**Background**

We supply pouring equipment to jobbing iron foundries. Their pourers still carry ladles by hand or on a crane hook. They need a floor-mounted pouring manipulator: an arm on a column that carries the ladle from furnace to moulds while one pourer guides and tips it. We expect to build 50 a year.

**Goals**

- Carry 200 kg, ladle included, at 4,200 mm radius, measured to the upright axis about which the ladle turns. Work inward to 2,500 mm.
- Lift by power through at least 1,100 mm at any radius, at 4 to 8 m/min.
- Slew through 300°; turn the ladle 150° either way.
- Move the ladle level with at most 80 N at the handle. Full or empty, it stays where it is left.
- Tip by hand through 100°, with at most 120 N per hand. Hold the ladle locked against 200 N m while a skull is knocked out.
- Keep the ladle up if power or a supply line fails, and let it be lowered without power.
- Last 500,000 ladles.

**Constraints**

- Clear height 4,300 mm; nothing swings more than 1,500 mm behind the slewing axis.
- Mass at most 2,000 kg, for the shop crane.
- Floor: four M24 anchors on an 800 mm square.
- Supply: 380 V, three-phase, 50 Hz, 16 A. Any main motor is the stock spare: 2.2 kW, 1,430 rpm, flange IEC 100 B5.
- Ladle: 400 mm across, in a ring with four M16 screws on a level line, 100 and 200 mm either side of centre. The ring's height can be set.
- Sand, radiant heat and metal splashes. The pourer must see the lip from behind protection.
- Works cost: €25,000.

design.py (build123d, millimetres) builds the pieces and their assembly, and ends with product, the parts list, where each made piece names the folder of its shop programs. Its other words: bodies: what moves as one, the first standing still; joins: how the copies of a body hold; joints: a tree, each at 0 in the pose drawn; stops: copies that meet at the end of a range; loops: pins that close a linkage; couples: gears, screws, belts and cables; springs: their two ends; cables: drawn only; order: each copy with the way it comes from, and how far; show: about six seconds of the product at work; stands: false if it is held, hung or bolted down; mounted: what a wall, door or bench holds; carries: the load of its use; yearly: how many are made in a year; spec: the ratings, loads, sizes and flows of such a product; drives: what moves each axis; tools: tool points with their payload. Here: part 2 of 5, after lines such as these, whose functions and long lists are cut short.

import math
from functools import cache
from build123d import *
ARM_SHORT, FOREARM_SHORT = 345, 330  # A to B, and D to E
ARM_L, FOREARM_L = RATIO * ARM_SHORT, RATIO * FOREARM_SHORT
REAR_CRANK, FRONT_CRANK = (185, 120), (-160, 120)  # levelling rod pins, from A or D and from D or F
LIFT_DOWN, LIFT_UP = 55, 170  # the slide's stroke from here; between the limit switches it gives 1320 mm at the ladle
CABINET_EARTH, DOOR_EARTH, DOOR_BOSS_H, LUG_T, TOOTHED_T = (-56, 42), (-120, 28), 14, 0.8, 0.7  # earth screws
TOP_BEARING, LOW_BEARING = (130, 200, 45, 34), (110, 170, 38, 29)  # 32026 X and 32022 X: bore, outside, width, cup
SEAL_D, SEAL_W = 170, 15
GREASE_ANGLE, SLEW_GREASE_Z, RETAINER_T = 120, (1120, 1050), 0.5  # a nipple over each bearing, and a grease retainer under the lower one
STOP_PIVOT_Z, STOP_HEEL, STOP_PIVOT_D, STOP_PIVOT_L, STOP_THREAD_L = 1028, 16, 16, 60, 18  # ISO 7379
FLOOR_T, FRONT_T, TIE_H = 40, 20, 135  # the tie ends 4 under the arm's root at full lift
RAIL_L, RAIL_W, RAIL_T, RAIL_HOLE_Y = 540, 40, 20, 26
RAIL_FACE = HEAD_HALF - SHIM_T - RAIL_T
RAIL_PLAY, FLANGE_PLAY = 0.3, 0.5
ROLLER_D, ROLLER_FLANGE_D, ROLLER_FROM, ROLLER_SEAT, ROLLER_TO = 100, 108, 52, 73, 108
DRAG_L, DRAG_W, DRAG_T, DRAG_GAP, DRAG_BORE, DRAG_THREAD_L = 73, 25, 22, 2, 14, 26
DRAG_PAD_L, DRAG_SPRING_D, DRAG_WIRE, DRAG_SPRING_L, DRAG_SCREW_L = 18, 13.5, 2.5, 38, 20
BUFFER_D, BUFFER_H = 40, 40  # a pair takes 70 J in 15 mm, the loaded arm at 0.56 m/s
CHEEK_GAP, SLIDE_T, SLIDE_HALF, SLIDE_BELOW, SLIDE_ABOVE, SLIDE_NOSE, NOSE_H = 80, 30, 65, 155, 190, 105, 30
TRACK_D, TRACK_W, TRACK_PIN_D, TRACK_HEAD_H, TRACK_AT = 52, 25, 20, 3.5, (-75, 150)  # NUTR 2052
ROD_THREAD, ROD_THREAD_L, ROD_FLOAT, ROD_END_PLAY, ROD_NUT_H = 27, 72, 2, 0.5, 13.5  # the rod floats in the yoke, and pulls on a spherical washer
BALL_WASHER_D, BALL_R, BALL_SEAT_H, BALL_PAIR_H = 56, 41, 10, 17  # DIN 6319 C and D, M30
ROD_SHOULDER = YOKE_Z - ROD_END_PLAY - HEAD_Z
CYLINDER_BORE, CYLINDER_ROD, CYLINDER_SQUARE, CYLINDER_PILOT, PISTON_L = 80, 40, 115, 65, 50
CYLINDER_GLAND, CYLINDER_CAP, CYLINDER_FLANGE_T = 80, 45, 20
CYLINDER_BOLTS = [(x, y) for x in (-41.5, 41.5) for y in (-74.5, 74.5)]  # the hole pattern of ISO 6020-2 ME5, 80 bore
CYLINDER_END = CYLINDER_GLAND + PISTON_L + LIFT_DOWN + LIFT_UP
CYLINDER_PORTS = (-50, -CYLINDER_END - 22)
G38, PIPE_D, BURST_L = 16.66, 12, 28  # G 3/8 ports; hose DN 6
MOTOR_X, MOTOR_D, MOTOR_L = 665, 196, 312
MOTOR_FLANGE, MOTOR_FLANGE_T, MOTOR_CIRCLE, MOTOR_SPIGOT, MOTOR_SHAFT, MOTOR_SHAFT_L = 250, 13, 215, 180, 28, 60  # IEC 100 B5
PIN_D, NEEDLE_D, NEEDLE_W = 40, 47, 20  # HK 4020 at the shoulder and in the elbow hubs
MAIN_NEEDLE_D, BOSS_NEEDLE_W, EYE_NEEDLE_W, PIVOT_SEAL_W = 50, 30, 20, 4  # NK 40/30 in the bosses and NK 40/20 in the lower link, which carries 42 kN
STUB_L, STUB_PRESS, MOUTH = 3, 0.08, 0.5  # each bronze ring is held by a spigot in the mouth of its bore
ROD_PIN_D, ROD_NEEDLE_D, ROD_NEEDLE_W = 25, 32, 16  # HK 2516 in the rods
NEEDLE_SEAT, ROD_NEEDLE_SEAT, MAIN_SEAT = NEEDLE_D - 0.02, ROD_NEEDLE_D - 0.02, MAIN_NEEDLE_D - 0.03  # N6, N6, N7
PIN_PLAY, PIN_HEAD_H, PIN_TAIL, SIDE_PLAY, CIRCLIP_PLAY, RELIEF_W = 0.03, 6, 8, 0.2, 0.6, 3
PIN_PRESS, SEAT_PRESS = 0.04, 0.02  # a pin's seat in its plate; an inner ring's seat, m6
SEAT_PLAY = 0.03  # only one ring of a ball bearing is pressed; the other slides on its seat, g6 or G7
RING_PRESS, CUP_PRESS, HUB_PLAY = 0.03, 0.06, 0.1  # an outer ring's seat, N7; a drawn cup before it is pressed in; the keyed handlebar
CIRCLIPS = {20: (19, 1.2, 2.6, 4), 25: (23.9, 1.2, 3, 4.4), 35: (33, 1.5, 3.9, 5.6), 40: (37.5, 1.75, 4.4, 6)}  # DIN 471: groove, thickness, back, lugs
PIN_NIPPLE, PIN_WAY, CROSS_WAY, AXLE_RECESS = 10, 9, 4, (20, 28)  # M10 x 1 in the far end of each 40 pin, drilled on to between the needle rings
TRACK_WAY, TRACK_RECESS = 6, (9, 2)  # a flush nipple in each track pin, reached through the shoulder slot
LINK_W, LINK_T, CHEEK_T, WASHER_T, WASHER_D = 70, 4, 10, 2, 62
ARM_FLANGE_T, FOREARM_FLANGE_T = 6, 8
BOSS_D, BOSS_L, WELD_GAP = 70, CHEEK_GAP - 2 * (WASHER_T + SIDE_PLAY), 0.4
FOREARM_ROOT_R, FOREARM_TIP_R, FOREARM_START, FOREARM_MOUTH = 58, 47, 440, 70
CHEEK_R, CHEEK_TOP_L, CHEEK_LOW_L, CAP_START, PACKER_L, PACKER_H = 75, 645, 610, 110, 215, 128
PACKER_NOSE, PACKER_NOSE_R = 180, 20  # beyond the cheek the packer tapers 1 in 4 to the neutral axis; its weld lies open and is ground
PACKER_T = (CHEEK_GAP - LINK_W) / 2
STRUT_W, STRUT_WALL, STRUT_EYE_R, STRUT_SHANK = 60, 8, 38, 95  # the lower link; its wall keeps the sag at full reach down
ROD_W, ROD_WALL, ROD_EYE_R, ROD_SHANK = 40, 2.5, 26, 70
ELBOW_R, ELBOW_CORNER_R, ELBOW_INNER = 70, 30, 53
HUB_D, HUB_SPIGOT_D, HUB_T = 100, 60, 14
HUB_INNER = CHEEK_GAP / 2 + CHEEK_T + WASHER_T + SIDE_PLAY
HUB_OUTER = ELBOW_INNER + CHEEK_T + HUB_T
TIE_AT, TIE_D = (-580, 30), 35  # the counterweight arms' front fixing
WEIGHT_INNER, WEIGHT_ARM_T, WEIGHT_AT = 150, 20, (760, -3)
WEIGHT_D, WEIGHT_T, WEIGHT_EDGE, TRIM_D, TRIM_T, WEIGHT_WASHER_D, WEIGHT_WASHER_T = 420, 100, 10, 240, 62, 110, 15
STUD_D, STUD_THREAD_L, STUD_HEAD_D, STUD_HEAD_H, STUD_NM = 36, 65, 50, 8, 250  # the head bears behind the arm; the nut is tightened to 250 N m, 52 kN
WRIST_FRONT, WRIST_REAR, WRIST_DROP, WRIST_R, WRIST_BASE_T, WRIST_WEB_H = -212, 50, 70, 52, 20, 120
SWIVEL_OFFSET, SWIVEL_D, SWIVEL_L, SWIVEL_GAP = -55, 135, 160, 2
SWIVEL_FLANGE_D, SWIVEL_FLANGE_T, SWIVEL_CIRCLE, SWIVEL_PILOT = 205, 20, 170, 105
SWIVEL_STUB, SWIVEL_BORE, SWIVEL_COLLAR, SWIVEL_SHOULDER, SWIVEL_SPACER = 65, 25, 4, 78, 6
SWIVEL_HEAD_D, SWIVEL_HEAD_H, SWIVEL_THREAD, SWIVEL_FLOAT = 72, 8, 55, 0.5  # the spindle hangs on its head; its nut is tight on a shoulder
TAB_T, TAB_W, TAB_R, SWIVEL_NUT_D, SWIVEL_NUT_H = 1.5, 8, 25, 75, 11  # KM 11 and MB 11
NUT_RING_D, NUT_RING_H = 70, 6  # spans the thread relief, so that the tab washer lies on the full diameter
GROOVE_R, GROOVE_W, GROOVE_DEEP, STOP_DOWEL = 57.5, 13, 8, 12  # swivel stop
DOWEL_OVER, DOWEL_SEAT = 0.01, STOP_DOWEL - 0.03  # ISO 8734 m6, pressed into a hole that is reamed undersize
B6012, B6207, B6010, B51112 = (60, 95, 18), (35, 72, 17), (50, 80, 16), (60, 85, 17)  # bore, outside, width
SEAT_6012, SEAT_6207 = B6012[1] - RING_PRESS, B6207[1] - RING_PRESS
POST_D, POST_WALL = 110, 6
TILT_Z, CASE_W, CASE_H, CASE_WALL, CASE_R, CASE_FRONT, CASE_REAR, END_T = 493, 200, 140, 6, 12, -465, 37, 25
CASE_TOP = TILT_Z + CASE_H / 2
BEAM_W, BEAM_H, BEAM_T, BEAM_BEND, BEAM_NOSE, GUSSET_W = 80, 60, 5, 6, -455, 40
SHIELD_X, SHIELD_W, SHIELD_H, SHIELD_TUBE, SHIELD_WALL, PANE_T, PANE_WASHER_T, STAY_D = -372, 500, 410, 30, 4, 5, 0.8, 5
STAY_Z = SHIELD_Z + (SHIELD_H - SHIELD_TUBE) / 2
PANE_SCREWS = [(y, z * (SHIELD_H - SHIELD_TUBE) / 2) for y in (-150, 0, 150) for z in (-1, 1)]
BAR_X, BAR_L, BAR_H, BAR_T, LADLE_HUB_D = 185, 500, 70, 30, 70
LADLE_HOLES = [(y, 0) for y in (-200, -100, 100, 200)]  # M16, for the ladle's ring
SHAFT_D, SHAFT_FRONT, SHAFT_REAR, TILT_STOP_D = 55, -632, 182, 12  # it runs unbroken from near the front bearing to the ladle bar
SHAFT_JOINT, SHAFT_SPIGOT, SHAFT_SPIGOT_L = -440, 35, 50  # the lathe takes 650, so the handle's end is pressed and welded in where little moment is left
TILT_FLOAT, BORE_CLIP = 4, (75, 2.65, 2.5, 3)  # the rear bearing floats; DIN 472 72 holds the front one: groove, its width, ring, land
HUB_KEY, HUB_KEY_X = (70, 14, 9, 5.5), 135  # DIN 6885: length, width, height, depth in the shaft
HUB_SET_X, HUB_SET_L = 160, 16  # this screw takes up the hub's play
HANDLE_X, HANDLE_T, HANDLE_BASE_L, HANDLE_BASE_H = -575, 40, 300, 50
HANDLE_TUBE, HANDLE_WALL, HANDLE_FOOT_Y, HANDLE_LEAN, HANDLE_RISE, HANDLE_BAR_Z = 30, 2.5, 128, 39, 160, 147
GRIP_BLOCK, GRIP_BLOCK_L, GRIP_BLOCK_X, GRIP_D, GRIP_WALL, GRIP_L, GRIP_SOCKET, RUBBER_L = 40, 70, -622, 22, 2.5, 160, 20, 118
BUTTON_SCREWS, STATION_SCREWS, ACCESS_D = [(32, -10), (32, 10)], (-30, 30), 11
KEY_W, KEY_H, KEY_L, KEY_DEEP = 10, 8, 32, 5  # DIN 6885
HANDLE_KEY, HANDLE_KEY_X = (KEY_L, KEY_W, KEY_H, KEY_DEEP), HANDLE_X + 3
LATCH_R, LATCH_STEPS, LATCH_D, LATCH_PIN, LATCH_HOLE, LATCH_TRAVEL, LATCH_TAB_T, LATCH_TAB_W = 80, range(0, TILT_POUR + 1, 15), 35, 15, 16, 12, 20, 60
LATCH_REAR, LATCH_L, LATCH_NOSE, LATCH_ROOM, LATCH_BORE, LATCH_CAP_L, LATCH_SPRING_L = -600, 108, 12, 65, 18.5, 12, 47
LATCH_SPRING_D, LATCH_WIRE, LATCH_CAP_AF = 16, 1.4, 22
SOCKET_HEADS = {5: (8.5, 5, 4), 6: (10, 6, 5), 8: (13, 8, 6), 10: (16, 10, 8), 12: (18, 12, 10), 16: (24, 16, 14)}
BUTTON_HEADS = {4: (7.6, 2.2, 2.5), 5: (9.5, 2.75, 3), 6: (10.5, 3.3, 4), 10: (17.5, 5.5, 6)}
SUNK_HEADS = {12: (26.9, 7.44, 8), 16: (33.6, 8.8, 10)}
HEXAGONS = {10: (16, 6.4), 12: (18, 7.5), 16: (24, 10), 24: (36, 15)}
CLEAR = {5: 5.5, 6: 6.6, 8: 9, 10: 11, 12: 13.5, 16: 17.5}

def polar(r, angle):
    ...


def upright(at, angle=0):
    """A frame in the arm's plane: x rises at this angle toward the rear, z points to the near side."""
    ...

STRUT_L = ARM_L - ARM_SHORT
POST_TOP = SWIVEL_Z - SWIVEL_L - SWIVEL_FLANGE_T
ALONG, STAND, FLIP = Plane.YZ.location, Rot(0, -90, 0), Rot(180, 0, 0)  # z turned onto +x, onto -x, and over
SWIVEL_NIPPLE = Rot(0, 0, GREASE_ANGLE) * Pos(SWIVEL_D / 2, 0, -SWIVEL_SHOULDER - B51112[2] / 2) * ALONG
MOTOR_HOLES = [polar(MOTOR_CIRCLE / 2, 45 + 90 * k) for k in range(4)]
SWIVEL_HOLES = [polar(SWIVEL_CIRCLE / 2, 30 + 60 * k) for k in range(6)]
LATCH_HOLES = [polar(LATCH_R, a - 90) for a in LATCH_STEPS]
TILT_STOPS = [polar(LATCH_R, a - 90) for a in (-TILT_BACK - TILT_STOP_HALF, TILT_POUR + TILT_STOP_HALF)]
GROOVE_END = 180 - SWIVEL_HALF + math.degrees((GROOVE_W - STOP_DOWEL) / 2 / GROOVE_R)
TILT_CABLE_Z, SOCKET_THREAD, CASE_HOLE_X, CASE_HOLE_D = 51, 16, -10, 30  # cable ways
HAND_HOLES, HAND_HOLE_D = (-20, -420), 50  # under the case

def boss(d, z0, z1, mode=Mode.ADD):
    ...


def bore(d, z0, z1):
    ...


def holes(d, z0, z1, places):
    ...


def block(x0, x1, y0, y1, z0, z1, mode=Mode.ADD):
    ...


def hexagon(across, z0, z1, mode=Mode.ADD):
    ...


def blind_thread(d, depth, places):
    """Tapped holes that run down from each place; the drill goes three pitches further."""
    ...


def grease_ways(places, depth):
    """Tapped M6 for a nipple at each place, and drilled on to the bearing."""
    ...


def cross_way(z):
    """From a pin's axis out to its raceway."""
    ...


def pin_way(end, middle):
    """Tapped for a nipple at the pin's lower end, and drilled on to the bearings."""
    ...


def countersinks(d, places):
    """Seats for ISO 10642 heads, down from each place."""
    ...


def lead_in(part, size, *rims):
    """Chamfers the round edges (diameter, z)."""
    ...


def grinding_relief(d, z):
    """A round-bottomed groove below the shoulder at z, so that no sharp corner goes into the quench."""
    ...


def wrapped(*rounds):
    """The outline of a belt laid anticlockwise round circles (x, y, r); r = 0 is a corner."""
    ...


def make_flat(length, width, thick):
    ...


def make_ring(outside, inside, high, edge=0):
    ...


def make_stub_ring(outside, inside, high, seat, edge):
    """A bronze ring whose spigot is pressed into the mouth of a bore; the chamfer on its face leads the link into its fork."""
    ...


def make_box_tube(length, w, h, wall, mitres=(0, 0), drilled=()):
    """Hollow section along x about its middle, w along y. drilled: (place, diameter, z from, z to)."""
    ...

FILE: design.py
def cross_bar(d):
    """Spans the head between the counterweight arms, tapped M16 at each end."""
    with BuildPart() as bar:
        boss(d, -WEIGHT_INNER, WEIGHT_INNER)
        lead_in(bar, 1.5, (d, -WEIGHT_INNER), (d, WEIGHT_INNER))
        blind_thread(16, 30, [Pos(0, 0, WEIGHT_INNER), FLIP * Pos(0, 0, WEIGHT_INNER)])
    return bar.part


def make_weight_tie():
    return cross_bar(TIE_D)


def make_shoulder_axle():
    return cross_bar(PIN_D - PIN_PLAY)


def make_weight_arm():
    with BuildPart() as arm:
        extrude(wrapped((TIE_AT[0] - 40, -20, 15), (0, 15, 66), (*WEIGHT_AT, 48), (0, 15, 66), (TIE_AT[0] - 25, 50, 15)), amount=WEIGHT_ARM_T)
        holes(CLEAR[16], 0, WEIGHT_ARM_T, [(0, 0), TIE_AT])
        holes(STUD_D, 0, WEIGHT_ARM_T, [WEIGHT_AT])
    return arm.part


def make_weight_stud():
    """It goes in from behind the arm and pulls on its head; the weld round the head only keeps it from turning."""
    shank = WEIGHT_ARM_T + WEIGHT_T + TRIM_T - 6
    with BuildPart() as stud:
        boss(STUD_HEAD_D, -STUD_HEAD_H, 0)
        boss(STUD_D - 0.2, 0, shank)
        boss(20, shank, shank + 5)  # thread relief
        boss(24, shank + 5, shank + STUD_THREAD_L)
        lead_in(stud, 2, (STUD_D - 0.2, shank), (24, shank + STUD_THREAD_L))
        lead_in(stud, 1, (STUD_HEAD_D, -STUD_HEAD_H))
    return stud.part


def make_counterweight():
    with BuildPart() as disc:
        boss(WEIGHT_D, 0, WEIGHT_T)
        fillet(disc.edges().group_by(Axis.Z)[-1], WEIGHT_EDGE)
        bore(STUD_D, 0, WEIGHT_T)
    return disc.part


def make_trim_weight():
    with BuildPart() as disc:
        boss(TRIM_D, 0, TRIM_T)
        bore(STUD_D, 0, TRIM_T)
        lead_in(disc, 4, (TRIM_D, TRIM_T))
        lead_in(disc, 1, (TRIM_D, 0), (STUD_D, 0), (STUD_D, TRIM_T))
    return disc.part


def make_weight_washer():
    return make_ring(WEIGHT_WASHER_D, 25, WEIGHT_WASHER_T)


# ================================================================ short links, lower link, rods
def make_short_link():
    with BuildPart() as link:
        extrude(wrapped((0, 0, 42), (-FOREARM_SHORT, 0, 42)), amount=CHEEK_T)
        holes(PIN_D, 0, CHEEK_T, [(0, 0), (-FOREARM_SHORT, 0)])
    return link.part


def make_drag_holder():
    with BuildPart() as holder:
        block(-DRAG_T / 2, DRAG_T / 2, -DRAG_W / 2, DRAG_W / 2, 0, DRAG_L)
        bore(DRAG_BORE, 0, DRAG_L)
        bore(16, DRAG_L - DRAG_THREAD_L, DRAG_L)
    return holder.part


def make_drag_pad():
    with BuildPart() as pad:
        boss(DRAG_BORE - 0.2, 0, DRAG_PAD_L)
        lead_in(pad, MOUTH, (DRAG_BORE - 0.2, 0), (DRAG_BORE - 0.2, DRAG_PAD_L))
    return pad.part


def make_drag_spring():
    return make_ring(DRAG_SPRING_D, DRAG_SPRING_D - 2 * DRAG_WIRE, DRAG_SPRING_L)


def eye(r, shank, width, seat):
    with BuildPart() as end:
        with BuildSketch():
            Circle(r)
            Rectangle(shank, width, align=(Align.MIN, Align.CENTER))
        extrude(amount=width)
        bore(seat, 0, width)
        lead_in(end, MOUTH, (seat, 0), (seat, width))
    return end.part


def make_strut_eye():
    return eye(STRUT_EYE_R, STRUT_SHANK, STRUT_W, MAIN_SEAT)


def make_rod_eye():
    return eye(ROD_EYE_R, ROD_SHANK, ROD_W, ROD_NEEDLE_SEAT)


def make_strut_tube():
    return make_box_tube(STRUT_L - 2 * STRUT_SHANK, STRUT_W, STRUT_W, STRUT_WALL)


def make_rear_rod_tube():
    return make_box_tube(ARM_L - 2 * ROD_SHANK, ROD_W, ROD_W, ROD_WALL)


def make_front_rod_tube():
    return make_box_tube(FOREARM_L - 2 * ROD_SHANK, ROD_W, ROD_W, ROD_WALL)


def circlip_groove(d, z, way):
    """From z on, the way that is given."""
    floor, thick = CIRCLIPS[d][:2]
    bore(d + 1, z, z + way * (thick + 0.1))
    boss(floor, z, z + way * (thick + 0.1))


@cache
def make_pin(d, grip, seat=CHEEK_T):
    """Headed pivot pin, hardened and ground: the needles run straight on it. A seat under its head, where it has one, is pressed into the near plate."""
    end = grip + PIN_TAIL
    with BuildPart() as pin:
        boss(d + 12, 0, PIN_HEAD_H)
        boss(d - PIN_PLAY, -end, 0)
        if seat:
            boss(d + PIN_PRESS, -seat, 0)
        grinding_relief(d, 0)
        circlip_groove(d, -grip - CIRCLIP_PLAY, -1)
        lead_in(pin, 1.5, (d + 12, PIN_HEAD_H), (d - PIN_PLAY, -end))
        if d == PIN_D:  # the rods' bearings are sealed for life
            pin_way(-end, -grip / 2)
    return pin.part


MAIN_GRIP, ELBOW_GRIP = CHEEK_GAP + 2 * CHEEK_T, 2 * HUB_OUTER
CRANK_GRIP, SLIDE_GRIP = 2 * (ELBOW_INNER + CHEEK_T), CHEEK_GAP + 2 * SLIDE_T
AXLE_END = ROLLER_SEAT + 2 * B6207[2] + 6


def make_main_pin():
    return make_pin(PIN_D, MAIN_GRIP)


def make_elbow_pin():
    return make_pin(PIN_D, ELBOW_GRIP, 0)


def make_crank_pin():
    return make_pin(ROD_PIN_D, CRANK_GRIP)


def make_slide_pin():
    return make_pin(ROD_PIN_D, SLIDE_GRIP)


def make_wrist_pin():
    return make_pin(ROD_PIN_D, MAIN_GRIP)


def make_thrust_washer():
    return make_stub_ring(WASHER_D, PIN_D + 0.4, WASHER_T, MAIN_SEAT, 1)


def make_strut_spacer():
    return make_stub_ring(WASHER_D - 4, PIN_D + 0.3, (CHEEK_GAP - STRUT_W) / 2 - SIDE_PLAY, MAIN_SEAT, 2)


def make_rod_spacer():
    return make_stub_ring(ROD_W - 2, ROD_PIN_D + 0.3, (CHEEK_GAP - ROD_W) / 2 - SIDE_PLAY, ROD_NEEDLE_SEAT, 2)


def make_crank_spacer():
    return make_stub_ring(ROD_W - 2, ROD_PIN_D + 0.3, ELBOW_INNER - ROD_W / 2 - SIDE_PLAY, ROD_NEEDLE_SEAT, 2)


def make_roller_axle():
    clip = ROLLER_SEAT + 2 * B6207[2]
    with BuildPart() as axle:
        boss(PIN_D - PIN_PLAY, 0.5 - ROLLER_SEAT, ROLLER_SEAT - 0.5)
        boss(B6207[0] - SEAT_PLAY, -AXLE_END, AXLE_END)
        for way in (-1, 1):
            circlip_groove(B6207[0], way * clip, way)
            lead_in(axle, 1, (PIN_D - PIN_PLAY, way * (ROLLER_SEAT - 0.5)), (B6207[0] - SEAT_PLAY, way * AXLE_END))
        bore(AXLE_RECESS[0], -AXLE_END, AXLE_RECESS[1] - AXLE_END)
        pin_way(AXLE_RECESS[1] - AXLE_END, 0)
    return axle.part


def make_axle_sleeve():
    return make_ring(47, PIN_D + 0.1, ROLLER_SEAT - MAIN_GRIP / 2, 0.5)


def make_reach_roller():
    flange = RAIL_FACE + RAIL_T + FLANGE_PLAY  # it runs against the rail's outer side
    with BuildPart() as roller:
        boss(ROLLER_D, ROLLER_FROM, flange)
        boss(ROLLER_FLANGE_D, flange, ROLLER_TO)
        grinding_relief(ROLLER_D, flange)
        bore(B6207[1] - 7, ROLLER_FROM, ROLLER_TO)
        bore(SEAT_6207, ROLLER_SEAT, ROLLER_TO)
        lead_in(roller, 1, (ROLLER_D, ROLLER_FROM), (ROLLER_FLANGE_D, ROLLER_TO), (SEAT_6207, ROLLER_TO))
    return roller.part


# ================================================================ elbow and forearm
def make_elbow_plate():
    with BuildPart() as plate:
        extrude(wrapped((0, 0, ELBOW_R), (*REAR_CRANK, ELBOW_CORNER_R), (*FRONT_CRANK, ELBOW_CORNER_R)), amount=CHEEK_T)
        bore(HUB_SPIGOT_D, 0, CHEEK_T)
        holes(ROD_PIN_D, 0, CHEEK_T, [REAR_CRANK, FRONT_CRANK])
    return plate.part


def make_elbow_hub():
    with BuildPart() as hub:
        boss(HUB_SPIGOT_D + 0.06, HUB_INNER, HUB_OUTER)  # pressed into the elbow plate
        boss(HUB_D, HUB_OUTER - HUB_T, HUB_OUTER)
        bore(NEEDLE_D, HUB_INNER, HUB_OUTER)  # the press fit closes it to N6
        bore(MAIN_SEAT, HUB_INNER, HUB_INNER + STUB_L + MOUTH)  # for the thrust washer
        lead_in(hub, MOUTH, (HUB_SPIGOT_D + 0.06, HUB_INNER), (MAIN_SEAT, HUB_INNER), (NEEDLE_D, HUB_OUTER))
        lead_in(hub, 2, (HUB_D, HUB_OUTER))
    return hub.part


def make_forearm_web():
    with BuildPart() as web:
        with BuildSketch():
            add(wrapped((0, 0, FOREARM_ROOT_R), (-FOREARM_L, 0, FOREARM_TIP_R)))
            Rectangle(2 * FOREARM_START, 3 * FOREARM_ROOT_R, mode=Mode.SUBTRACT)
        extrude(amount=LINK_T)
        holes(BOSS_D + WELD_GAP, 0, LINK_T, [(-FOREARM_L, 0)])
    return web.part


def make_forearm_flange():
    return make_flat(FOREARM_L - FOREARM_START - FOREARM_MOUTH, LINK_W - 2 * LINK_T, FOREARM_FLANGE_T)


def make_forearm_cheek():
    with BuildPart() as cheek:
        extrude(wrapped((0, 0, CHEEK_R), (8 - CHEEK_TOP_L, CHEEK_R - 8, 8), (8 - CHEEK_LOW_L, 8 - CHEEK_R, 8)), amount=CHEEK_T)
        holes(PIN_D, 0, CHEEK_T, [(0, 0), (-FOREARM_SHORT, 0)])
    return cheek.part


def make_forearm_packer():
    half = PACKER_H / 2
    with BuildPart() as packer:
        extrude(wrapped((0, -half, 0), (PACKER_L, -half, 0), (PACKER_L, half, 0), (0, half, 0), (-PACKER_NOSE, 0, PACKER_NOSE_R)), amount=PACKER_T)
    return packer.part


def make_forearm_cap():
    return make_flat(CHEEK_TOP_L - CAP_START - 10, CHEEK_GAP, LINK_T)


# ================================================================ wrist
def make_wrist_cheek():
    with BuildPart() as cheek:
        extrude(wrapped((WRIST_FRONT, -WRIST_DROP, 0), (WRIST_REAR, -WRIST_DROP, 0), (0, 0, WRIST_R), (*FRONT_CRANK, WRIST_R)), amount=CHEEK_T)
        bore(PIN_D, 0, CHEEK_T)
        holes(ROD_PIN_D, 0, CHEEK_T, [FRONT_CRANK])
    return cheek.part


def make_wrist_base():
    with BuildPart() as base:
        block(WRIST_FRONT - SWIVEL_OFFSET, WRIST_REAR - SWIVEL_OFFSET, -CHEEK_GAP / 2, CHEEK_GAP / 2, 0, WRIST_BASE_T)
        bore(SWIVEL_STUB, 0, WRIST_BASE_T)
        lead_in(base, MOUTH, (SWIVEL_STUB, WRIST_BASE_T))
        holes(DOWEL_SEAT, 0, WRIST_BASE_T, [(-GROOVE_R, 0)])
    return base.part


def make_wrist_web():
    return make_flat(WRIST_WEB_H, CHEEK_GAP, CHEEK_T)


THRUST_Z = -SWIVEL_SHOULDER - B51112[2]  # undersides, from the wrist base
LOW_SWIVEL_Z = THRUST_Z - SWIVEL_SPACER - B6012[2]
TAB_Z = LOW_SWIVEL_Z - NUT_RING_H
SWIVEL_END, TAB_SLOT_Z = TAB_Z - 19, TAB_Z + 1


def make_swivel_spindle():
    """It goes in from above and hangs on its head; the weld round the head only keeps it from turning and rocking."""
    seat, stub = B6012[0] - SEAT_PLAY, SWIVEL_STUB + PIN_PRESS + SEAT_PRESS
    top = WRIST_BASE_T + SWIVEL_HEAD_H
    with BuildPart() as spindle:
        boss(SWIVEL_HEAD_D, WRIST_BASE_T, top)
        boss(stub, SWIVEL_FLOAT - SWIVEL_COLLAR, WRIST_BASE_T)
        boss(seat, LOW_SWIVEL_Z, 0)
        boss(SWIVEL_THREAD - 3, LOW_SWIVEL_Z - 3.15, LOW_SWIVEL_Z)  # thread relief
        boss(SWIVEL_THREAD, SWIVEL_END, LOW_SWIVEL_Z - 3.15)  # M55 x 2
        bore(SWIVEL_BORE, SWIVEL_END, top)  # cable way
        lead_in(spindle, 1.5, (SWIVEL_THREAD, SWIVEL_END), (SWIVEL_BORE, SWIVEL_END), (SWIVEL_BORE, top))
        lead_in(spindle, MOUTH, (seat, LOW_SWIVEL_Z), (stub, SWIVEL_FLOAT - SWIVEL_COLLAR), (SWIVEL_HEAD_D, top))
        with BuildSketch(Plane.YZ.offset(TAB_R)):  # for the tab washer's tongue
            with Locations((0, SWIVEL_END)):
                SlotCenterToCenter(2 * (TAB_SLOT_Z - SWIVEL_END), TAB_W + 0.2, rotation=90)
        extrude(amount=TAB_W, mode=Mode.SUBTRACT)
    return spindle.part


def make_swivel_spacer():
    return make_ring(72, B6012[0] + 0.2, SWIVEL_SPACER, 0.5)


def make_nut_ring():
    return make_ring(NUT_RING_D, SWIVEL_THREAD + 0.2, NUT_RING_H, 0.5)


def make_swivel_housing():
    top, seat = -SWIVEL_GAP, SEAT_6012
    with BuildPart() as housing:
        boss(SWIVEL_D, -SWIVEL_L, top)
        boss(SWIVEL_FLANGE_D, -SWIVEL_L, SWIVEL_FLANGE_T - SWIVEL_L)
        bore(70, -SWIVEL_L, top)
        bore(seat, -SWIVEL_COLLAR - B6012[2], top)
        bore(B6012[1] - 9, -SWIVEL_COLLAR - B6012[2] - 2, top)
        bore(B51112[1] + 1, -SWIVEL_L, -SWIVEL_SHOULDER)  # the carrier hangs on this shoulder
        bore(seat, -SWIVEL_L, THRUST_Z - SWIVEL_SPACER + 1)
        bore(SWIVEL_PILOT, -SWIVEL_L, LOW_SWIVEL_Z - 2)
        lead_in(housing, 1, (SWIVEL_D, top), (seat, top), (seat, LOW_SWIVEL_Z - 2), (SWIVEL_PILOT, -SWIVEL_L), (SWIVEL_FLANGE_D, -SWIVEL_L))
        lead_in(housing, 2, (SWIVEL_FLANGE_D, SWIVEL_FLANGE_T - SWIVEL_L))
        holes(CLEAR[12], -SWIVEL_L, top, SWIVEL_HOLES)
        grease_ways([SWIVEL_NIPPLE], (SWIVEL_D - B51112[1]) / 2 + 1)
        with BuildSketch(Plane.XY.offset(top)):
            SlotArc(Edge.make_three_point_arc(polar(GROOVE_R, GROOVE_END), (-GROOVE_R, 0), polar(GROOVE_R, -GROOVE_END)), GROOVE_W)
        extrude(amount=-GROOVE_DEEP, mode=Mode.SUBTRACT)
    return housing.part


# ================================================================ carrier
def make_post_flange():
    with BuildPart() as flange:
        boss(SWIVEL_FLANGE_D, 0, SWIVEL_FLANGE_T)
        boss(SWIVEL_PILOT - 0.1, 0, SWIVEL_FLANGE_T + 4)
        bore(70, 0, SWIVEL_FLANGE_T + 4)
        lead_in(flange, 1, (SWIVEL_FLANGE_D, SWIVEL_FLANGE_T), (SWIVEL_PILOT - 0.1, SWIVEL_FLANGE_T + 4))
        lead_in(flange, 2, (SWIVEL_FLANGE_D, 0))
        holes(12, 0, SWIVEL_FLANGE_T, SWIVEL_HOLES)
    return flange.part


def make_post():
    with BuildPart() as post:
        boss(POST_D, 0, POST_TOP - CASE_TOP)
        bore(POST_D - 2 * POST_WALL, 0, POST_TOP - CASE_TOP)
        holes(STAY_D + 0.2, 0, POST_D, [Pos(0, 0, STAY_Z - CASE_TOP) * STAND])  # takes the shield's stay
    return post.part


CASE_X = (CASE_FRONT + CASE_REAR) / 2
FRONT_SEAT = BORE_CLIP[1] + BORE_CLIP[3]


def make_shaft_case():
    return make_box_tube(CASE_REAR - CASE_FRONT, CASE_W, CASE_H, CASE_WALL, drilled=[((CASE_HOLE_X - CASE_X, 0), CASE_HOLE_D, 0, CASE_H),
                         *[((x - CASE_X, 0), HAND_HOLE_D, -CASE_H, 0) for x in HAND_HOLES]])


def make_index_plate():
    with BuildPart() as plate:
        with BuildSketch():
            RectangleRounded(CASE_W + 4, CASE_W - 6, CASE_R)
        extrude(amount=-END_T)
        bore(B6207[1] - 8, -END_T, 0)
        bore(B6207[1] + SEAT_PLAY, -FRONT_SEAT - B6207[2], 0)
        bore(BORE_CLIP[0], -FRONT_SEAT, -BORE_CLIP[3])
        lead_in(plate, MOUTH, (B6207[1] + SEAT_PLAY, 0))
        holes(LATCH_HOLE, -END_T, 0, [(-y, z) for y, z in LATCH_HOLES])
        holes(TILT_STOP_D, -END_T, 0, [(-y, z) for y, z in TILT_STOPS])
        holes(SOCKET_THREAD, -END_T, 0, [(0, TILT_CABLE_Z)])  # M16 x 1.5 for the handlebar's socket
    return plate.part


def make_end_plate():
    with BuildPart() as plate:
        with BuildSketch():
            RectangleRounded(CASE_W, CASE_H, CASE_R)
        extrude(amount=-END_T)
        bore(B6010[1] + SEAT_PLAY, -END_T, 0)
        lead_in(plate, MOUTH, (B6010[1] + SEAT_PLAY, 0))
    return plate.part


BEAM_REAR = -math.sqrt((POST_D / 2) ** 2 - (BEAM_W / 2 - BEAM_T) ** 2)


def make_beam_side():
    with BuildPart() as side:
        with BuildSketch():
            Polygon((BEAM_NOSE, 0), (BEAM_REAR, 0), (BEAM_REAR, BEAM_H), (BEAM_NOSE + BEAM_H, BEAM_H), align=None)
        extrude(amount=BEAM_T)
    return side.part

def make_beam_top():
    with BuildPart() as top:
        with BuildSketch(Plane.XZ) as section:
            with BuildLine():
                FilletPolyline((BEAM_NOSE + BEAM_T / math.sqrt(2), BEAM_T / math.sqrt(2)), (BEAM_NOSE + BEAM_H, BEAM_H), (BEAM_REAR, BEAM_H), radius=BEAM_BEND + BEAM_T)
                FilletPolyline((BEAM_NOSE + BEAM_T * math.sqrt(2), 0), (BEAM_NOSE + BEAM_H + BEAM_T * (math.sqrt(2) - 1), BEAM_H - BEAM_T), (BEAM_REAR, BEAM_H - BEAM_T), radius=BEAM_BEND)
                Line((BEAM_NOSE + BEAM_T / math.sqrt(2), BEAM_T / math.sqrt(2)), (BEAM_NOSE + BEAM_T * math.sqrt(2), 0))
                Line((BEAM_REAR, BEAM_H), (BEAM_REAR, BEAM_H - BEAM_T))
            make_face()
        extrude(amount=BEAM_W / 2 - BEAM_T, both=True)
        bore(POST_D + WELD_GAP, 0, BEAM_H)
    return top.part


def make_post_gusset():
    with BuildPart() as gusset:
        with BuildSketch():
            Polygon((POST_D / 2, 0), (POST_D / 2 + GUSSET_W - 6, 0), (POST_D / 2 + GUSSET_W - 6, 8), (POST_D / 2 + 8, BEAM_H), (POST_D / 2, BEAM_H), align=None)
        extrude(amount=CHEEK_T)
    return gusset.part


def make_shield_rail():
    return make_box_tube(SHIELD_W - SHIELD_TUBE, SHIELD_TUBE, SHIELD_TUBE, SHIELD_WALL, (-45, 45), [((y, 0), 4, 0, SHIELD_TUBE) for y, z in PANE_SCREWS if z > 0])


def make_shield_stile():
    return make_box_tube(SHIELD_H - SHIELD_TUBE, SHIELD_TUBE, SHIELD_TUBE, SHIELD_WALL, (-45, 45))


def make_shield_stay():
    with BuildPart() as stay:
        boss(STAY_D, SHIELD_X + SHIELD_TUBE / 2, POST_WALL - POST_D / 2)
    return stay.part


# ================================================================ tilt shaft and ladle bar; z runs along the carrier
INDEX_X, END_X = CASE_FRONT - END_T, CASE_REAR + END_T
HANDLE_BACK, HANDLE_FRONT = HANDLE_X + HANDLE_T / 2, HANDLE_X - HANDLE_T / 2
FRONT_BEARING_X, REAR_BEARING_X = INDEX_X + FRONT_SEAT, END_X - TILT_FLOAT - B6010[2]
LADLE_HUB_FRONT = REAR_BEARING_X + B6010[2]


def keyway(seat, at, length, width, high, deep):
    with BuildSketch(Plane.YZ.offset(seat / 2 - deep)) as outline:
        with Locations((0, at)):
            SlotOverall(length, width, rotation=90)
    extrude(outline.sketch, amount=high, mode=Mode.SUBTRACT)


def make_handle_shaft():
    d, spigot = B6207[0], SHAFT_SPIGOT + PIN_PRESS
    with BuildPart() as shaft:
        boss(24, SHAFT_FRONT, HANDLE_FRONT - 3)
        boss(20, HANDLE_FRONT - 3, HANDLE_FRONT + 2)  # thread relief
        boss(d - HUB_PLAY, HANDLE_FRONT + 2, FRONT_BEARING_X - 2)
        boss(d + SEAT_PRESS, FRONT_BEARING_X - 2, FRONT_BEARING_X + B6207[2])
        boss(d + 9, FRONT_BEARING_X + B6207[2], SHAFT_JOINT)
        boss(spigot, SHAFT_JOINT, SHAFT_JOINT + SHAFT_SPIGOT_L)
        lead_in(shaft, 2, (24, SHAFT_FRONT))
        lead_in(shaft, 1, (d - HUB_PLAY, HANDLE_FRONT + 2), (spigot, SHAFT_JOINT + SHAFT_SPIGOT_L))
        keyway(d, HANDLE_KEY_X, *HANDLE_KEY)
    return shaft.part


def make_tilt_shaft():
    d = B6010[0]
    with BuildPart() as shaft:
        boss(SHAFT_D, SHAFT_JOINT, REAR_BEARING_X)
        boss(d + SEAT_PRESS, REAR_BEARING_X, LADLE_HUB_FRONT + 2)
        boss(d - SEAT_PLAY, LADLE_HUB_FRONT + 2, SHAFT_REAR)
        bore(SHAFT_SPIGOT, SHAFT_JOINT, SHAFT_JOINT + SHAFT_SPIGOT_L + 2)
        bore(SHAFT_SPIGOT - 2, SHAFT_JOINT, SHAFT_JOINT + SHAFT_SPIGOT_L + 5)
        lead_in(shaft, MOUTH, (SHAFT_SPIGOT, SHAFT_JOINT))
        lead_in(shaft, 1, (d - SEAT_PLAY, SHAFT_REAR))
        blind_thread(16, 30, [(0, 0, SHAFT_REAR)])
        keyway(d, HUB_KEY_X, *HUB_KEY)
    return shaft.part


def make_ladle_hub():
    d, (length, width, high, deep) = B6010[0], HUB_KEY
    with BuildPart() as hub:
        boss(d + 7, LADLE_HUB_FRONT, END_X + 2)  # bears on the inner ring; the keyway runs out through it
        boss(LADLE_HUB_D, END_X + 2, BAR_X)
        bore(d, LADLE_HUB_FRONT, BAR_X)
        lead_in(hub, MOUTH, (d, LADLE_HUB_FRONT))
        lead_in(hub, 5, (LADLE_HUB_D, BAR_X))  # weld groove
        block(0, d / 2 + high - deep + 0.3, -width / 2, width / 2, LADLE_HUB_FRONT, BAR_X, Mode.SUBTRACT)
        holes(10, 0, LADLE_HUB_D, [Pos(0, 0, HUB_SET_X) * STAND])
    return hub.part


def make_ladle_bar():
    with BuildPart() as bar:
        block(-BAR_L / 2, BAR_L / 2, -BAR_H / 2, BAR_H / 2, 0, BAR_T)
        bore(CLEAR[16], 0, BAR_T)
        countersinks(16, [(0, 0, BAR_T)])  # this screw draws the hub onto the shaft
        holes(16, 0, BAR_T, LADLE_HOLES)
    return bar.part


def make_handle_spacer():
    return make_ring(44, B6207[0] + 0.2, FRONT_BEARING_X - HANDLE_BACK, 0.5)


# ================================================================ handlebar and tilt latch
def make_handle_base():
    with BuildPart() as base:
        Box(HANDLE_BASE_L, HANDLE_BASE_H, HANDLE_T)
        bore(B6207[0], -HANDLE_T / 2, HANDLE_T / 2)
        block(0, B6207[0] / 2 + 3.3, -KEY_W / 2, KEY_W / 2, -HANDLE_T / 2, HANDLE_T / 2, Mode.SUBTRACT)
    return base.part


HANDLE_ARM_L = HANDLE_RISE / math.cos(math.radians(HANDLE_LEAN))
HANDLE_BAR_L = 2 * (HANDLE_FOOT_Y + (HANDLE_BAR_Z - HANDLE_BASE_H / 2) * math.tan(math.radians(HANDLE_LEAN))) - HANDLE_TUBE / math.cos(math.radians(HANDLE_LEAN))


def make_handle_arm():
    return make_box_tube(HANDLE_ARM_L, HANDLE_TUBE, HANDLE_T, HANDLE_WALL, (-HANDLE_LEAN, -HANDLE_LEAN))


def make_handle_bar():
    drilled = [(upright((y, 0, 0)), d, *span) for y in STATION_SCREWS for d, span in ((CLEAR[6], (-HANDLE_TUBE, 0)), (ACCESS_D, (0, HANDLE_TUBE)))]  # the screw heads pass the lower wall
    return make_box_tube(HANDLE_BAR_L, HANDLE_TUBE, HANDLE_T, HANDLE_WALL, (-HANDLE_LEAN, HANDLE_LEAN), drilled)


def make_grip_block():
    with BuildPart() as holder:
        block(0, GRIP_BLOCK_L, -GRIP_BLOCK / 2, GRIP_BLOCK / 2, -GRIP_BLOCK / 2, GRIP_BLOCK / 2)
        holes(GRIP_D + 0.5, 0, GRIP_SOCKET, [ALONG])
        holes(CLEAR[5], -GRIP_BLOCK, GRIP_BLOCK, [upright((x, 0, z)) for x, z in BUTTON_SCREWS])
    return holder.part


def make_grip_tube():
    return make_ring(GRIP_D, GRIP_D - 2 * GRIP_WALL, GRIP_L)


def make_latch_tab():
    with BuildPart() as tab:
        extrude(wrapped((0, -LATCH_R, LATCH_TAB_W / 2), (LATCH_TAB_W / 2, -HANDLE_BASE_H / 2, 0), (-LATCH_TAB_W / 2, -HANDLE_BASE_H / 2, 0)), amount=LATCH_TAB_T)
        holes(LATCH_D + WELD_GAP, 0, LATCH_TAB_T, [(0, -LATCH_R)])
    return tab.part


def make_latch_barrel():
    with BuildPart() as barrel:
        boss(LATCH_D, 0, LATCH_L)
        bore(LATCH_PIN, 0, LATCH_L)
        bore(LATCH_BORE, 0, LATCH_ROOM)
        bore(20, 0, LATCH_CAP_L + 2)  # M20 x 1.5
        lead_in(barrel, 1, (LATCH_D, 0), (LATCH_D, LATCH_L))
    return barrel.part


def make_latch_plunger():
    nose, tail = LATCH_L + LATCH_NOSE, LATCH_CAP_L + LATCH_TRAVEL
    with BuildPart() as plunger:
        boss(LATCH_PIN - 0.08, LATCH_ROOM, nose)
        boss(LATCH_BORE - 0.5, LATCH_CAP_L + LATCH_SPRING_L, LATCH_ROOM)
        boss(11, tail, LATCH_ROOM)  # guides the spring, and meets the cap
        bore(2, tail, tail + 10)  # the wire is soldered in here
        lead_in(plunger, 1.5, (LATCH_PIN - 0.08, nose))
        lead_in(plunger, 0.5, (11, tail))
    return plunger.part


def make_latch_spring():
    return make_ring(LATCH_SPRING_D, LATCH_SPRING_D - 2 * LATCH_WIRE, LATCH_SPRING_L)


def make_latch_cap():
    with BuildPart() as cap:
        hexagon(LATCH_CAP_AF, -10, 0)
        boss(17.6, 0, 3.15)  # thread relief
        boss(20, 3.15, LATCH_CAP_L)
        bore(2.5, -10, LATCH_CAP_L)
        bore(6, -10, -2)  # socket for the cable's sheath
        lead_in(cap, 1, (20, LATCH_CAP_L))
    return cap.part


# ================================================================ bought: fasteners
@cache
def make_socket_screw(d, length):
    across, high, key = SOCKET_HEADS[d]
    with BuildPart() as screw:
        boss(across, 0, high)
        boss(d, -length, 0)
        lead_in(screw, 0.6, (d, -length), (across, high))
        hexagon(key, 0.45 * high, high, Mode.SUBTRACT)
    return screw.part


@cache
def make_button_screw(d, length):
    across, high, key = BUTTON_HEADS[d]
    with BuildPart() as screw:
        with BuildSketch(Plane.XZ):
            with BuildLine():
                Polyline((0.2 * across, high), (0, high), (0, -length), (d / 2 - 0.6, -length), (d / 2, 0.6 - length), (d / 2, 0), (across / 2, 0), (across / 2, 0.15 * high))
                RadiusArc((across / 2, 0.15 * high), (0.2 * across, high), -0.6 * across)
            make_face()
        revolve(axis=Axis.Z)
        hexagon(key, 0.4 * high, high, Mode.SUBTRACT)
    return screw.part


@cache
def make_sunk_screw(d, length):
    across, high, key = SUNK_HEADS[d]
    with BuildPart() as screw:
        Cone(d / 2, across / 2, high, align=(Align.CENTER, Align.CENTER, Align.MAX))
        boss(d, -length, -high)
        lead_in(screw, 0.1 * d, (d, -length))
        hexagon(key, -0.7 * high, 0, Mode.SUBTRACT)
    return screw.part


@cache
def make_hex_bolt(d, length):
    across, high = HEXAGONS[d]
    with BuildPart() as bolt:
        hexagon(across, 0, high)
        boss(d, -length, 0)
        lead_in(bolt, 0.6, (d, -length))
    return bolt.part


def make_nut(d, high):
    with BuildPart() as nut:
        hexagon(HEXAGONS[d][0], 0, high)
        bore(d, 0, high)
    return nut.part


def make_toothed_washer():
    with BuildPart() as washer:  # pressed flat
        boss(11, 0, TOOTHED_T)
        bore(6.4, 0, TOOTHED_T)
        with PolarLocations(5.5, 8):
            Box(2.2, 1.6, 4 * TOOTHED_T, mode=Mode.SUBTRACT)
    return washer.part


def make_nylon_nut():
    with BuildPart() as nut:  # ISO 7040 M24
        hexagon(HEXAGONS[24][0], 0, 21.5)
        boss(33.8, 21.5, 28.7)
        lead_in(nut, 2.5, (33.8, 28.7))
        bore(24, 0, 28.7)
    return nut.part


def make_spring_pin(d, wall, length):
    with BuildPart() as pin:  # ISO 8752, as it sits in its hole
        boss(d, 0, length)
        lead_in(pin, wall / 2, (d, 0), (d, length))
        bore(d - 2 * wall, 0, length)
        block(-0.06 * d, 0.06 * d, -d, 0, 0, length, Mode.SUBTRACT)
    return pin.part


@cache
def make_dowel(d, length):
    with BuildPart() as dowel:
        boss(d, 0, length)
        lead_in(dowel, 0.1 * d, (d, 0), (d, length))
    return dowel.part


def make_stud(d, length):
    with BuildPart() as stud:  # only what stands above the floor: it goes on 250 into the concrete, bonded
        boss(d, -length, 0)
    return stud.part


def make_set_screw(d, length):
    with BuildPart() as screw:
        boss(d, -length, 0)
        lead_in(screw, 0.6, (d, -length))
        hexagon(d / 2, -0.6 * d, 0, Mode.SUBTRACT)
    return screw.part


@cache
def make_circlip(d):
    floor, thick, back, lug = CIRCLIPS[d]
    with BuildPart() as ring:
        with BuildSketch():
            with Locations((0, 0.2 * back)):
                Circle(floor / 2 + 0.8 * back)
            with Locations((0, -floor / 2)):
                Rectangle(15, 2 * lug - 2)
            Circle(floor / 2, mode=Mode.SUBTRACT)
            Rectangle(5, d, align=(Align.CENTER, Align.MAX), mode=Mode.SUBTRACT)
        extrude(amount=thick)
        holes(2, 0, thick, [(x, 0.7 - floor / 2 - lug / 2) for x in (-5, 5)])
    return ring.part


def make_lock_nut(d, outside, high):
    with BuildPart() as nut:
        boss(outside, 0, high)
        bore(d, 0, high)
        lead_in(nut, high / 4, (outside, high))
        with PolarLocations(outside / 2, 4):
            Box(outside / 14, outside / 11, 2 * high, mode=Mode.SUBTRACT)
    return nut.part


def make_key(length, width, high):
    with BuildPart() as key:
        with BuildSketch():
            SlotOverall(length, width)
        extrude(amount=high)
    return key.part


def make_tab_washer():
    slot = SWIVEL_NUT_D / 2 - SWIVEL_NUT_D / 28
    with BuildPart() as washer:  # the tabs that stay flat are left off
        boss(SWIVEL_NUT_D - 8, 0, TAB_T)
        bore(SWIVEL_THREAD + 0.2, 0, TAB_T)
        block(TAB_R + 0.2, SWIVEL_THREAD / 2 + 1, -TAB_W / 2, TAB_W / 2, 0, TAB_T)  # tongue, in the spindle's slot
        block(-slot - TAB_T, -SWIVEL_THREAD / 2 - 1, -3, 3, 0, TAB_T)
        block(-slot - TAB_T, -slot, -3, 3, 0, TAB_T + 5)  # tab, bent into a slot of the nut
    return washer.part


def make_bore_circlip():
    groove, width, thick, land = BORE_CLIP
    with BuildPart() as ring:
        with BuildSketch():
            Circle(groove / 2)
            with Locations((0, -1.2)):
                Circle(groove / 2 - 5.2, mode=Mode.SUBTRACT)
            with Locations((0, 5 - groove / 2)):
                Rectangle(28, 5)
            Rectangle(14, groove, align=(Align.CENTER, Align.MAX), mode=Mode.SUBTRACT)
        extrude(amount=thick)
        holes(3, 0, thick, [(x, 5.5 - groove / 2) for x in (-10.5, 10.5)])
    return ring.part


def make_rod_nut():
    with BuildPart() as nut:  # ISO 8675 M27 x 2; two are jammed together
        hexagon(41, 0, ROD_NUT_H)
        bore(ROD_THREAD, 0, ROD_NUT_H)
    return nut.part


def ball_of_washer(mode):
    with Locations((0, 0, BALL_SEAT_H + math.sqrt(BALL_R**2 - (BALL_WASHER_D / 2 - 3) ** 2))):
        Sphere(BALL_R, mode=mode)


def make_ball_seat():
    with BuildPart() as seat:  # its cone is drawn as the ball that lies in it
        boss(BALL_WASHER_D, 0, BALL_SEAT_H)
        ball_of_washer(Mode.SUBTRACT)
        bore(35, 0, BALL_SEAT_H)
    return seat.part


def make_ball_washer():
    with BuildPart() as washer:
        boss(BALL_WASHER_D, 0, BALL_PAIR_H)
        ball_of_washer(Mode.INTERSECT)
        bore(31, 0, BALL_PAIR_H)
    return washer.part


def make_shoulder_screw():
    with BuildPart() as screw:  # ISO 7379; z = 0 is the foot of its shoulder
        boss(24, STOP_PIVOT_L, STOP_PIVOT_L + 10)
        boss(STOP_PIVOT_D - 0.04, 0, STOP_PIVOT_L)  # f9
        boss(9.6, -4, 0)
        boss(12, -STOP_THREAD_L, -4)
        lead_in(screw, MOUTH, (24, STOP_PIVOT_L + 10), (STOP_PIVOT_D - 0.04, 0), (12, -STOP_THREAD_L))
        hexagon(8, STOP_PIVOT_L + 3.4, STOP_PIVOT_L + 10, Mode.SUBTRACT)
    return screw.part


@cache
def make_flush_nipple():
    root, crest = TRACK_WAY / 2 - 0.1, TRACK_WAY / 2 + 0.1
    with BuildPart() as nipple:  # drive-in funnel type, DIN 3405; three barbs bite into the drilled hole
        boss(8, 0, TRACK_RECESS[1])
        with BuildSketch(Plane.XZ):
            Polygon((0, 0), (0, -7.5), *[p for z in (-7.5, -5.5, -3.5) for p in ((root, z), (crest, z + 1), (crest, z + 2))], (root, -1.5), (root, 0), align=None)
        revolve(axis=Axis.Z)
        Cone(0.5, 2.5, TRACK_RECESS[1], align=(Align.CENTER, Align.CENTER, Align.MIN), mode=Mode.SUBTRACT)
        bore(2.5, -7.5, -1)
    return nipple.part


@cache
def make_grease_nipple(d):
    with BuildPart() as nipple:  # DIN 71412 A
        boss(d, -5.5, 0)
        lead_in(nipple, 0.6, (d, -5.5))
        hexagon(d + 1, 0, 3)
        with BuildSketch(Plane.XZ):
            Polygon((0, 3), (3, 3), (2.45, 4.4), (2.45, 5.8), (3.25, 6.8), (3.25, 7.9), (1.6, 10.5), (0, 10.5), align=None)
        revolve(axis=Axis.Z)
        bore(2.5, -5.5, 3)
    return nipple.part


# ================================================================ bought: bearings, seal, buffers
ROLLER_LEAN = 14


def taper_geometry(d, outside, width):
    """Roller diameter, its distance from the cones' apex, the apex's height and the roller's own taper."""
    roller, reach = 0.235 * (outside - d), (d + outside) / 4 / math.sin(math.radians(ROLLER_LEAN))
    return roller, reach, 0.47 * width - reach * math.cos(math.radians(ROLLER_LEAN)), math.atan(roller / 2 / reach)


def make_taper_cup(d, outside, width, cup):
    roller, reach, apex, taper = taper_geometry(d, outside, width)
    slope = math.tan(math.radians(ROLLER_LEAN) + taper)
    with BuildPart() as ring:
        boss(outside, 0, cup)
        lead_in(ring, 2, (outside, 0))
        Cone(0.04 - apex * slope, 0.04 + (cup - apex) * slope, cup, align=(Align.CENTER, Align.CENTER, Align.MIN), mode=Mode.SUBTRACT)
    return ring.part


def make_taper_cone(d, outside, width, cup):
    roller, reach, apex, taper = taper_geometry(d, outside, width)
    slope, long, low, high = math.tan(math.radians(ROLLER_LEAN) - taper), 0.6 * width, 0.13 * width, 0.81 * width
    r_low, r_high = (low - apex) * slope + 0.3, (high - apex) * slope + 0.3
    with BuildPart() as ring:
        with BuildSketch(Plane.XZ):
            Polygon((d / 2, 0), (r_low + 1.5, 0), (r_low + 1.5, low / 2), (r_low, low), (r_high, high), (r_high + 0.3 * roller, high), (r_high + 0.3 * roller, width), (d / 2 + 2, width), (d / 2, width - 2), align=None)
        revolve(axis=Axis.Z)
        with Locations(*[Rot(0, 0, 15 * k) * Pos(0, 0, apex) * Rot(0, ROLLER_LEAN, 0) * Pos(0, 0, reach) for k in range(24)]):
            Cone((reach - long / 2) * math.tan(taper), (reach + long / 2) * math.tan(taper), long)
    return ring.part


def ball_track(d, outside, width, play, mode):
    """The balls are drawn as one ring."""
    with Locations((0, 0, width / 2)):
        Torus((d + outside) / 4, 0.14 * (outside - d) + play, mode=mode)


@cache
def make_inner_ring(d, outside, width):
    with BuildPart() as ring:
        add(make_ring(d + 0.32 * (outside - d), d, width, 0.5))
        ball_track(d, outside, width, 0.03, Mode.SUBTRACT)
    return ring.part


@cache
def make_outer_ring(d, outside, width):
    with BuildPart() as ring:  # with its balls and seals
        boss(outside, 0, width)
        lead_in(ring, 0.5, (outside, 0), (outside, width))
        bore(d + 0.32 * (outside - d) + 0.1, 0, width)
        holes(outside - 0.3 * (outside - d), -0.5, 0.5, [(0, 0, 0), (0, 0, width)])
        ball_track(d, outside, width, 0, Mode.ADD)
    return ring.part


def make_thrust_race():
    d, outside, high = B51112
    return make_ring(outside, d + 2, 0.3 * high, 0.5)


def make_thrust_balls():
    d, outside, high = B51112
    with BuildPart() as race:  # the shaft washer with its balls, which are drawn as one ring
        boss(outside - 0.2, 0, 0.3 * high)
        bore(d, 0, high)
        with Locations((0, 0, 0.48 * high)):
            Torus((d + outside) / 4, 0.22 * high - 0.02)
    return race.part


@cache
def make_needle_bearing(d, outside, width):
    with BuildPart() as cup:  # the needles are drawn as one ring
        boss(outside + CUP_PRESS, 0, width)
        lead_in(cup, 0.6, (outside + CUP_PRESS, 0), (outside + CUP_PRESS, width))
        bore(d, 0, width)
        holes(d + 1, -1.2, 1.2, [(0, 0, 0), (0, 0, width)])
    return cup.part


@cache
def make_needle_ring(width):
    with BuildPart() as ring:  # machined outer ring; the needles are drawn as one with it
        boss(MAIN_NEEDLE_D, 0, width)
        lead_in(ring, 0.5, (MAIN_NEEDLE_D, 0), (MAIN_NEEDLE_D, width))
        bore(PIN_D, 0, width)
        holes(PIN_D + 3, -2, 2, [(0, 0, 0), (0, 0, width)])
    return ring.part


@cache
def make_pivot_seal():
    r, out = PIN_D / 2, MAIN_NEEDLE_D / 2 + 0.1  # the free lip is 1 under the pin's diameter, and faces outward, so that spent grease passes it
    with BuildPart() as seal:
        with BuildSketch(Plane.XZ):
            Polygon((out, PIVOT_SEAL_W), (out - 1.4, PIVOT_SEAL_W), (out - 1.4, 1.2), (r + 2.2, 1.2), (r + 1, 3.5), (r - 0.5, 3), (r + 1.5, 0), (out, 0), align=None)
        revolve(axis=Axis.Z)
    return seal.part


def make_grease_retainer():
    d, outside, width, cup = LOW_BEARING
    with BuildPart() as ring:  # clamped under the cone; its rim runs on the cup's face
        boss(outside - 4, 0, RETAINER_T + width - cup - 0.05)
        bore(outside - 4 - 2 * RETAINER_T, RETAINER_T, width)
        bore(d + 0.1, 0, RETAINER_T)
    return ring.part


def make_track_core():
    with BuildPart() as core:  # the inner ring with its rollers and side washers
        boss(42, 0, TRACK_W)
        bore(42, 2, TRACK_W - 2)
        boss(36, 2, TRACK_W - 2)
        bore(TRACK_PIN_D, 0, TRACK_W)
        bore(TRACK_PIN_D + 2, TRACK_W / 2 - 3, TRACK_W / 2 + 3)  # grease groove and hole
        cross_way(TRACK_W / 2)
    return core.part


def make_track_ring():
    with BuildPart() as ring:
        boss(TRACK_D, 0.5, TRACK_W - 0.5)
        lead_in(ring, 1, (TRACK_D, 0.5), (TRACK_D, TRACK_W - 0.5))
        bore(36.06, 0, TRACK_W)
        holes(42.4, -2.1, 2.1, [(0, 0, 0), (0, 0, TRACK_W)])
    return ring.part


def make_slew_seal():
    r, out = SEAL_D / 2, TOP_BEARING[1] / 2
    with BuildPart() as seal:
        with BuildSketch(Plane.XZ):
            Polygon((out, 0), (out, SEAL_W), (r + 3, SEAL_W), (r + 3, 9), (r, 4), (r + 3, 1), (r + 5, 3), (r + 5, SEAL_W - 4), (out - 4, SEAL_W - 4), (out - 4, 0), align=None)
        revolve(axis=Axis.Z)
    return seal.part


def make_buffer(d, stud):
    with BuildPart() as buffer:
        boss(d, 0, BUFFER_H)
        lead_in(buffer, 2, (d, BUFFER_H))
        boss(stud, -18, 0)
    return buffer.part


# ================================================================ bought: hydraulics
def make_cylinder_barrel():
    half, bottom = CYLINDER_SQUARE / 2, -CYLINDER_END - CYLINDER_CAP
    with BuildPart() as barrel:
        boss(CYLINDER_PILOT - 0.05, 0, FLOOR_T + 2)  # the gland's scraper stands above the floor, so that no sand lies on it
        lead_in(barrel, 1, (CYLINDER_PILOT - 0.05, FLOOR_T + 2))
        block(-half, half, -90, 90, -CYLINDER_FLANGE_T, 0)
        block(-half, half, -half, half, -CYLINDER_GLAND, 0)
        boss(CYLINDER_BORE + 15, -CYLINDER_END, -CYLINDER_GLAND)
        block(-half, half, -half, half, bottom, -CYLINDER_END)
        with GridLocations(88, 88, 2, 2):  # tie rods and their nuts
            boss(14, bottom - 17, -CYLINDER_GLAND)
            hexagon(21, bottom - 13, bottom)
        bore(CYLINDER_BORE, -CYLINDER_END, -CYLINDER_GLAND)
        bore(CYLINDER_ROD + 0.1, -CYLINDER_GLAND, FLOOR_T + 2)
        holes(CLEAR[16], -CYLINDER_FLANGE_T, 0, CYLINDER_BOLTS)
        for z, inside in zip(CYLINDER_PORTS, (-CYLINDER_GLAND, -CYLINDER_END)):
            holes(G38, -14, 0, [Pos(half, 0, z) * ALONG])
            holes(8, 26 - half, 0, [Pos(half, 0, z) * ALONG])
            holes(9, z + math.copysign(6, z - inside), inside, [(30, 0)])
    return barrel.part


def make_cylinder_rod():
    shoulder, piston = ROD_SHOULDER, -CYLINDER_GLAND - LIFT_DOWN
    with BuildPart() as rod:
        boss(CYLINDER_BORE - 0.1, piston - PISTON_L, piston)
        boss(CYLINDER_ROD, piston, shoulder)
        boss(ROD_THREAD, shoulder, shoulder + ROD_THREAD_L)
        lead_in(rod, 1.5, (ROD_THREAD, shoulder + ROD_THREAD_L))
        with Locations((0, -22), (0, 22)):
            block(-20, 20, -4, 4, shoulder - 16, shoulder - 3, Mode.SUBTRACT)  # spanner flats, 36 across
    return rod.part


def make_burst_valve():
    with BuildPart() as valve:  # its disc shuts at 10 L/min; the inside is left off
        boss(G38, -12, 0)
        hexagon(22, 0, BURST_L)
        bore(G38, BURST_L - 14, BURST_L)
        bore(8, -12, BURST_L)
    return valve.part


def make_port_elbow(long):
    with BuildPart() as elbow:
        boss(G38, -12, 0)
        hexagon(22, 0, long - 10)
        block(-10, 10, -10, 10, long - 10, long + 10)
        with Locations(Pos(0, 0, long) * ALONG):
            boss(16, 10, 22)
            hexagon(22, 22, 39)  # the cutting ring's nut
            bore(7, -2, 39)
            bore(PIPE_D, 17, 39)
        bore(8, -12, long + 5)
    return elbow.part


def make_motor_housing():
    front, back = -50, 0.4 * MOTOR_D - MOTOR_L
    with BuildPart() as housing:
        with BuildSketch(Plane.XY.offset(front)):
            Circle(0.44 * MOTOR_D)
            with PolarLocations(0.45 * MOTOR_D, 36):
                Rectangle(0.098 * MOTOR_D, 3.5)  # fins
        extrude(amount=back - front)
        boss(0.96 * MOTOR_D, front - 24, front)
        boss(MOTOR_SPIGOT, front, 4)
        boss(MOTOR_FLANGE, -MOTOR_FLANGE_T, 0)
        holes(15, -MOTOR_FLANGE_T, 0, MOTOR_HOLES)
        block(-52, 52, 78, 142, -168, -63)  # terminal box, its lid and gland
        block(-54, 54, 142, 150, -170, -61)
        with Locations(Pos(52, 118, -115) * ALONG):
            hexagon(24, 0, 16)
            bore(10, 4, 16)
        bore(MOTOR_SHAFT + 0.1, -MOTOR_L, 4)
        bore(98.6, -185, -75)  # stator bore
    return housing.part


def make_motor_cowl():
    with BuildPart() as cowl:
        boss(MOTOR_D, -MOTOR_L, 0.4 * MOTOR_D - MOTOR_L)
        fillet(cowl.edges().group_by(Axis.Z)[0], 20)
        offset(amount=-2, openings=cowl.faces().sort_by(Axis.Z)[-1])
        with BuildSketch(Plane.XY.offset(-MOTOR_L)):
            for r in (70, 58, 46, 34):
                Circle(r + 3.5)
                Circle(r - 3.5, mode=Mode.SUBTRACT)
            with PolarLocations(0, 3):
                Rectangle(MOTOR_D, 8, mode=Mode.SUBTRACT)
        extrude(amount=4, mode=Mode.SUBTRACT)  # air grille
    return cowl.part


def make_motor_shaft():
    fan = 0.4 * MOTOR_D - MOTOR_L
    with BuildPart() as shaft:
        boss(MOTOR_SHAFT, 20 - MOTOR_L, MOTOR_SHAFT_L)
        lead_in(shaft, 1, (MOTOR_SHAFT, MOTOR_SHAFT_L))
        block(-4, 4, 0, 17, 8, 55)  # key
        boss(98, -175, -85)  # cage rotor
        boss(40, fan - 50, fan - 0.2)
        boss(36, 4.2, 7)
        with PolarLocations(43, 7):
            block(-27, 27, -1.5, 1.5, fan - 50, fan - 20)
    return shaft.part
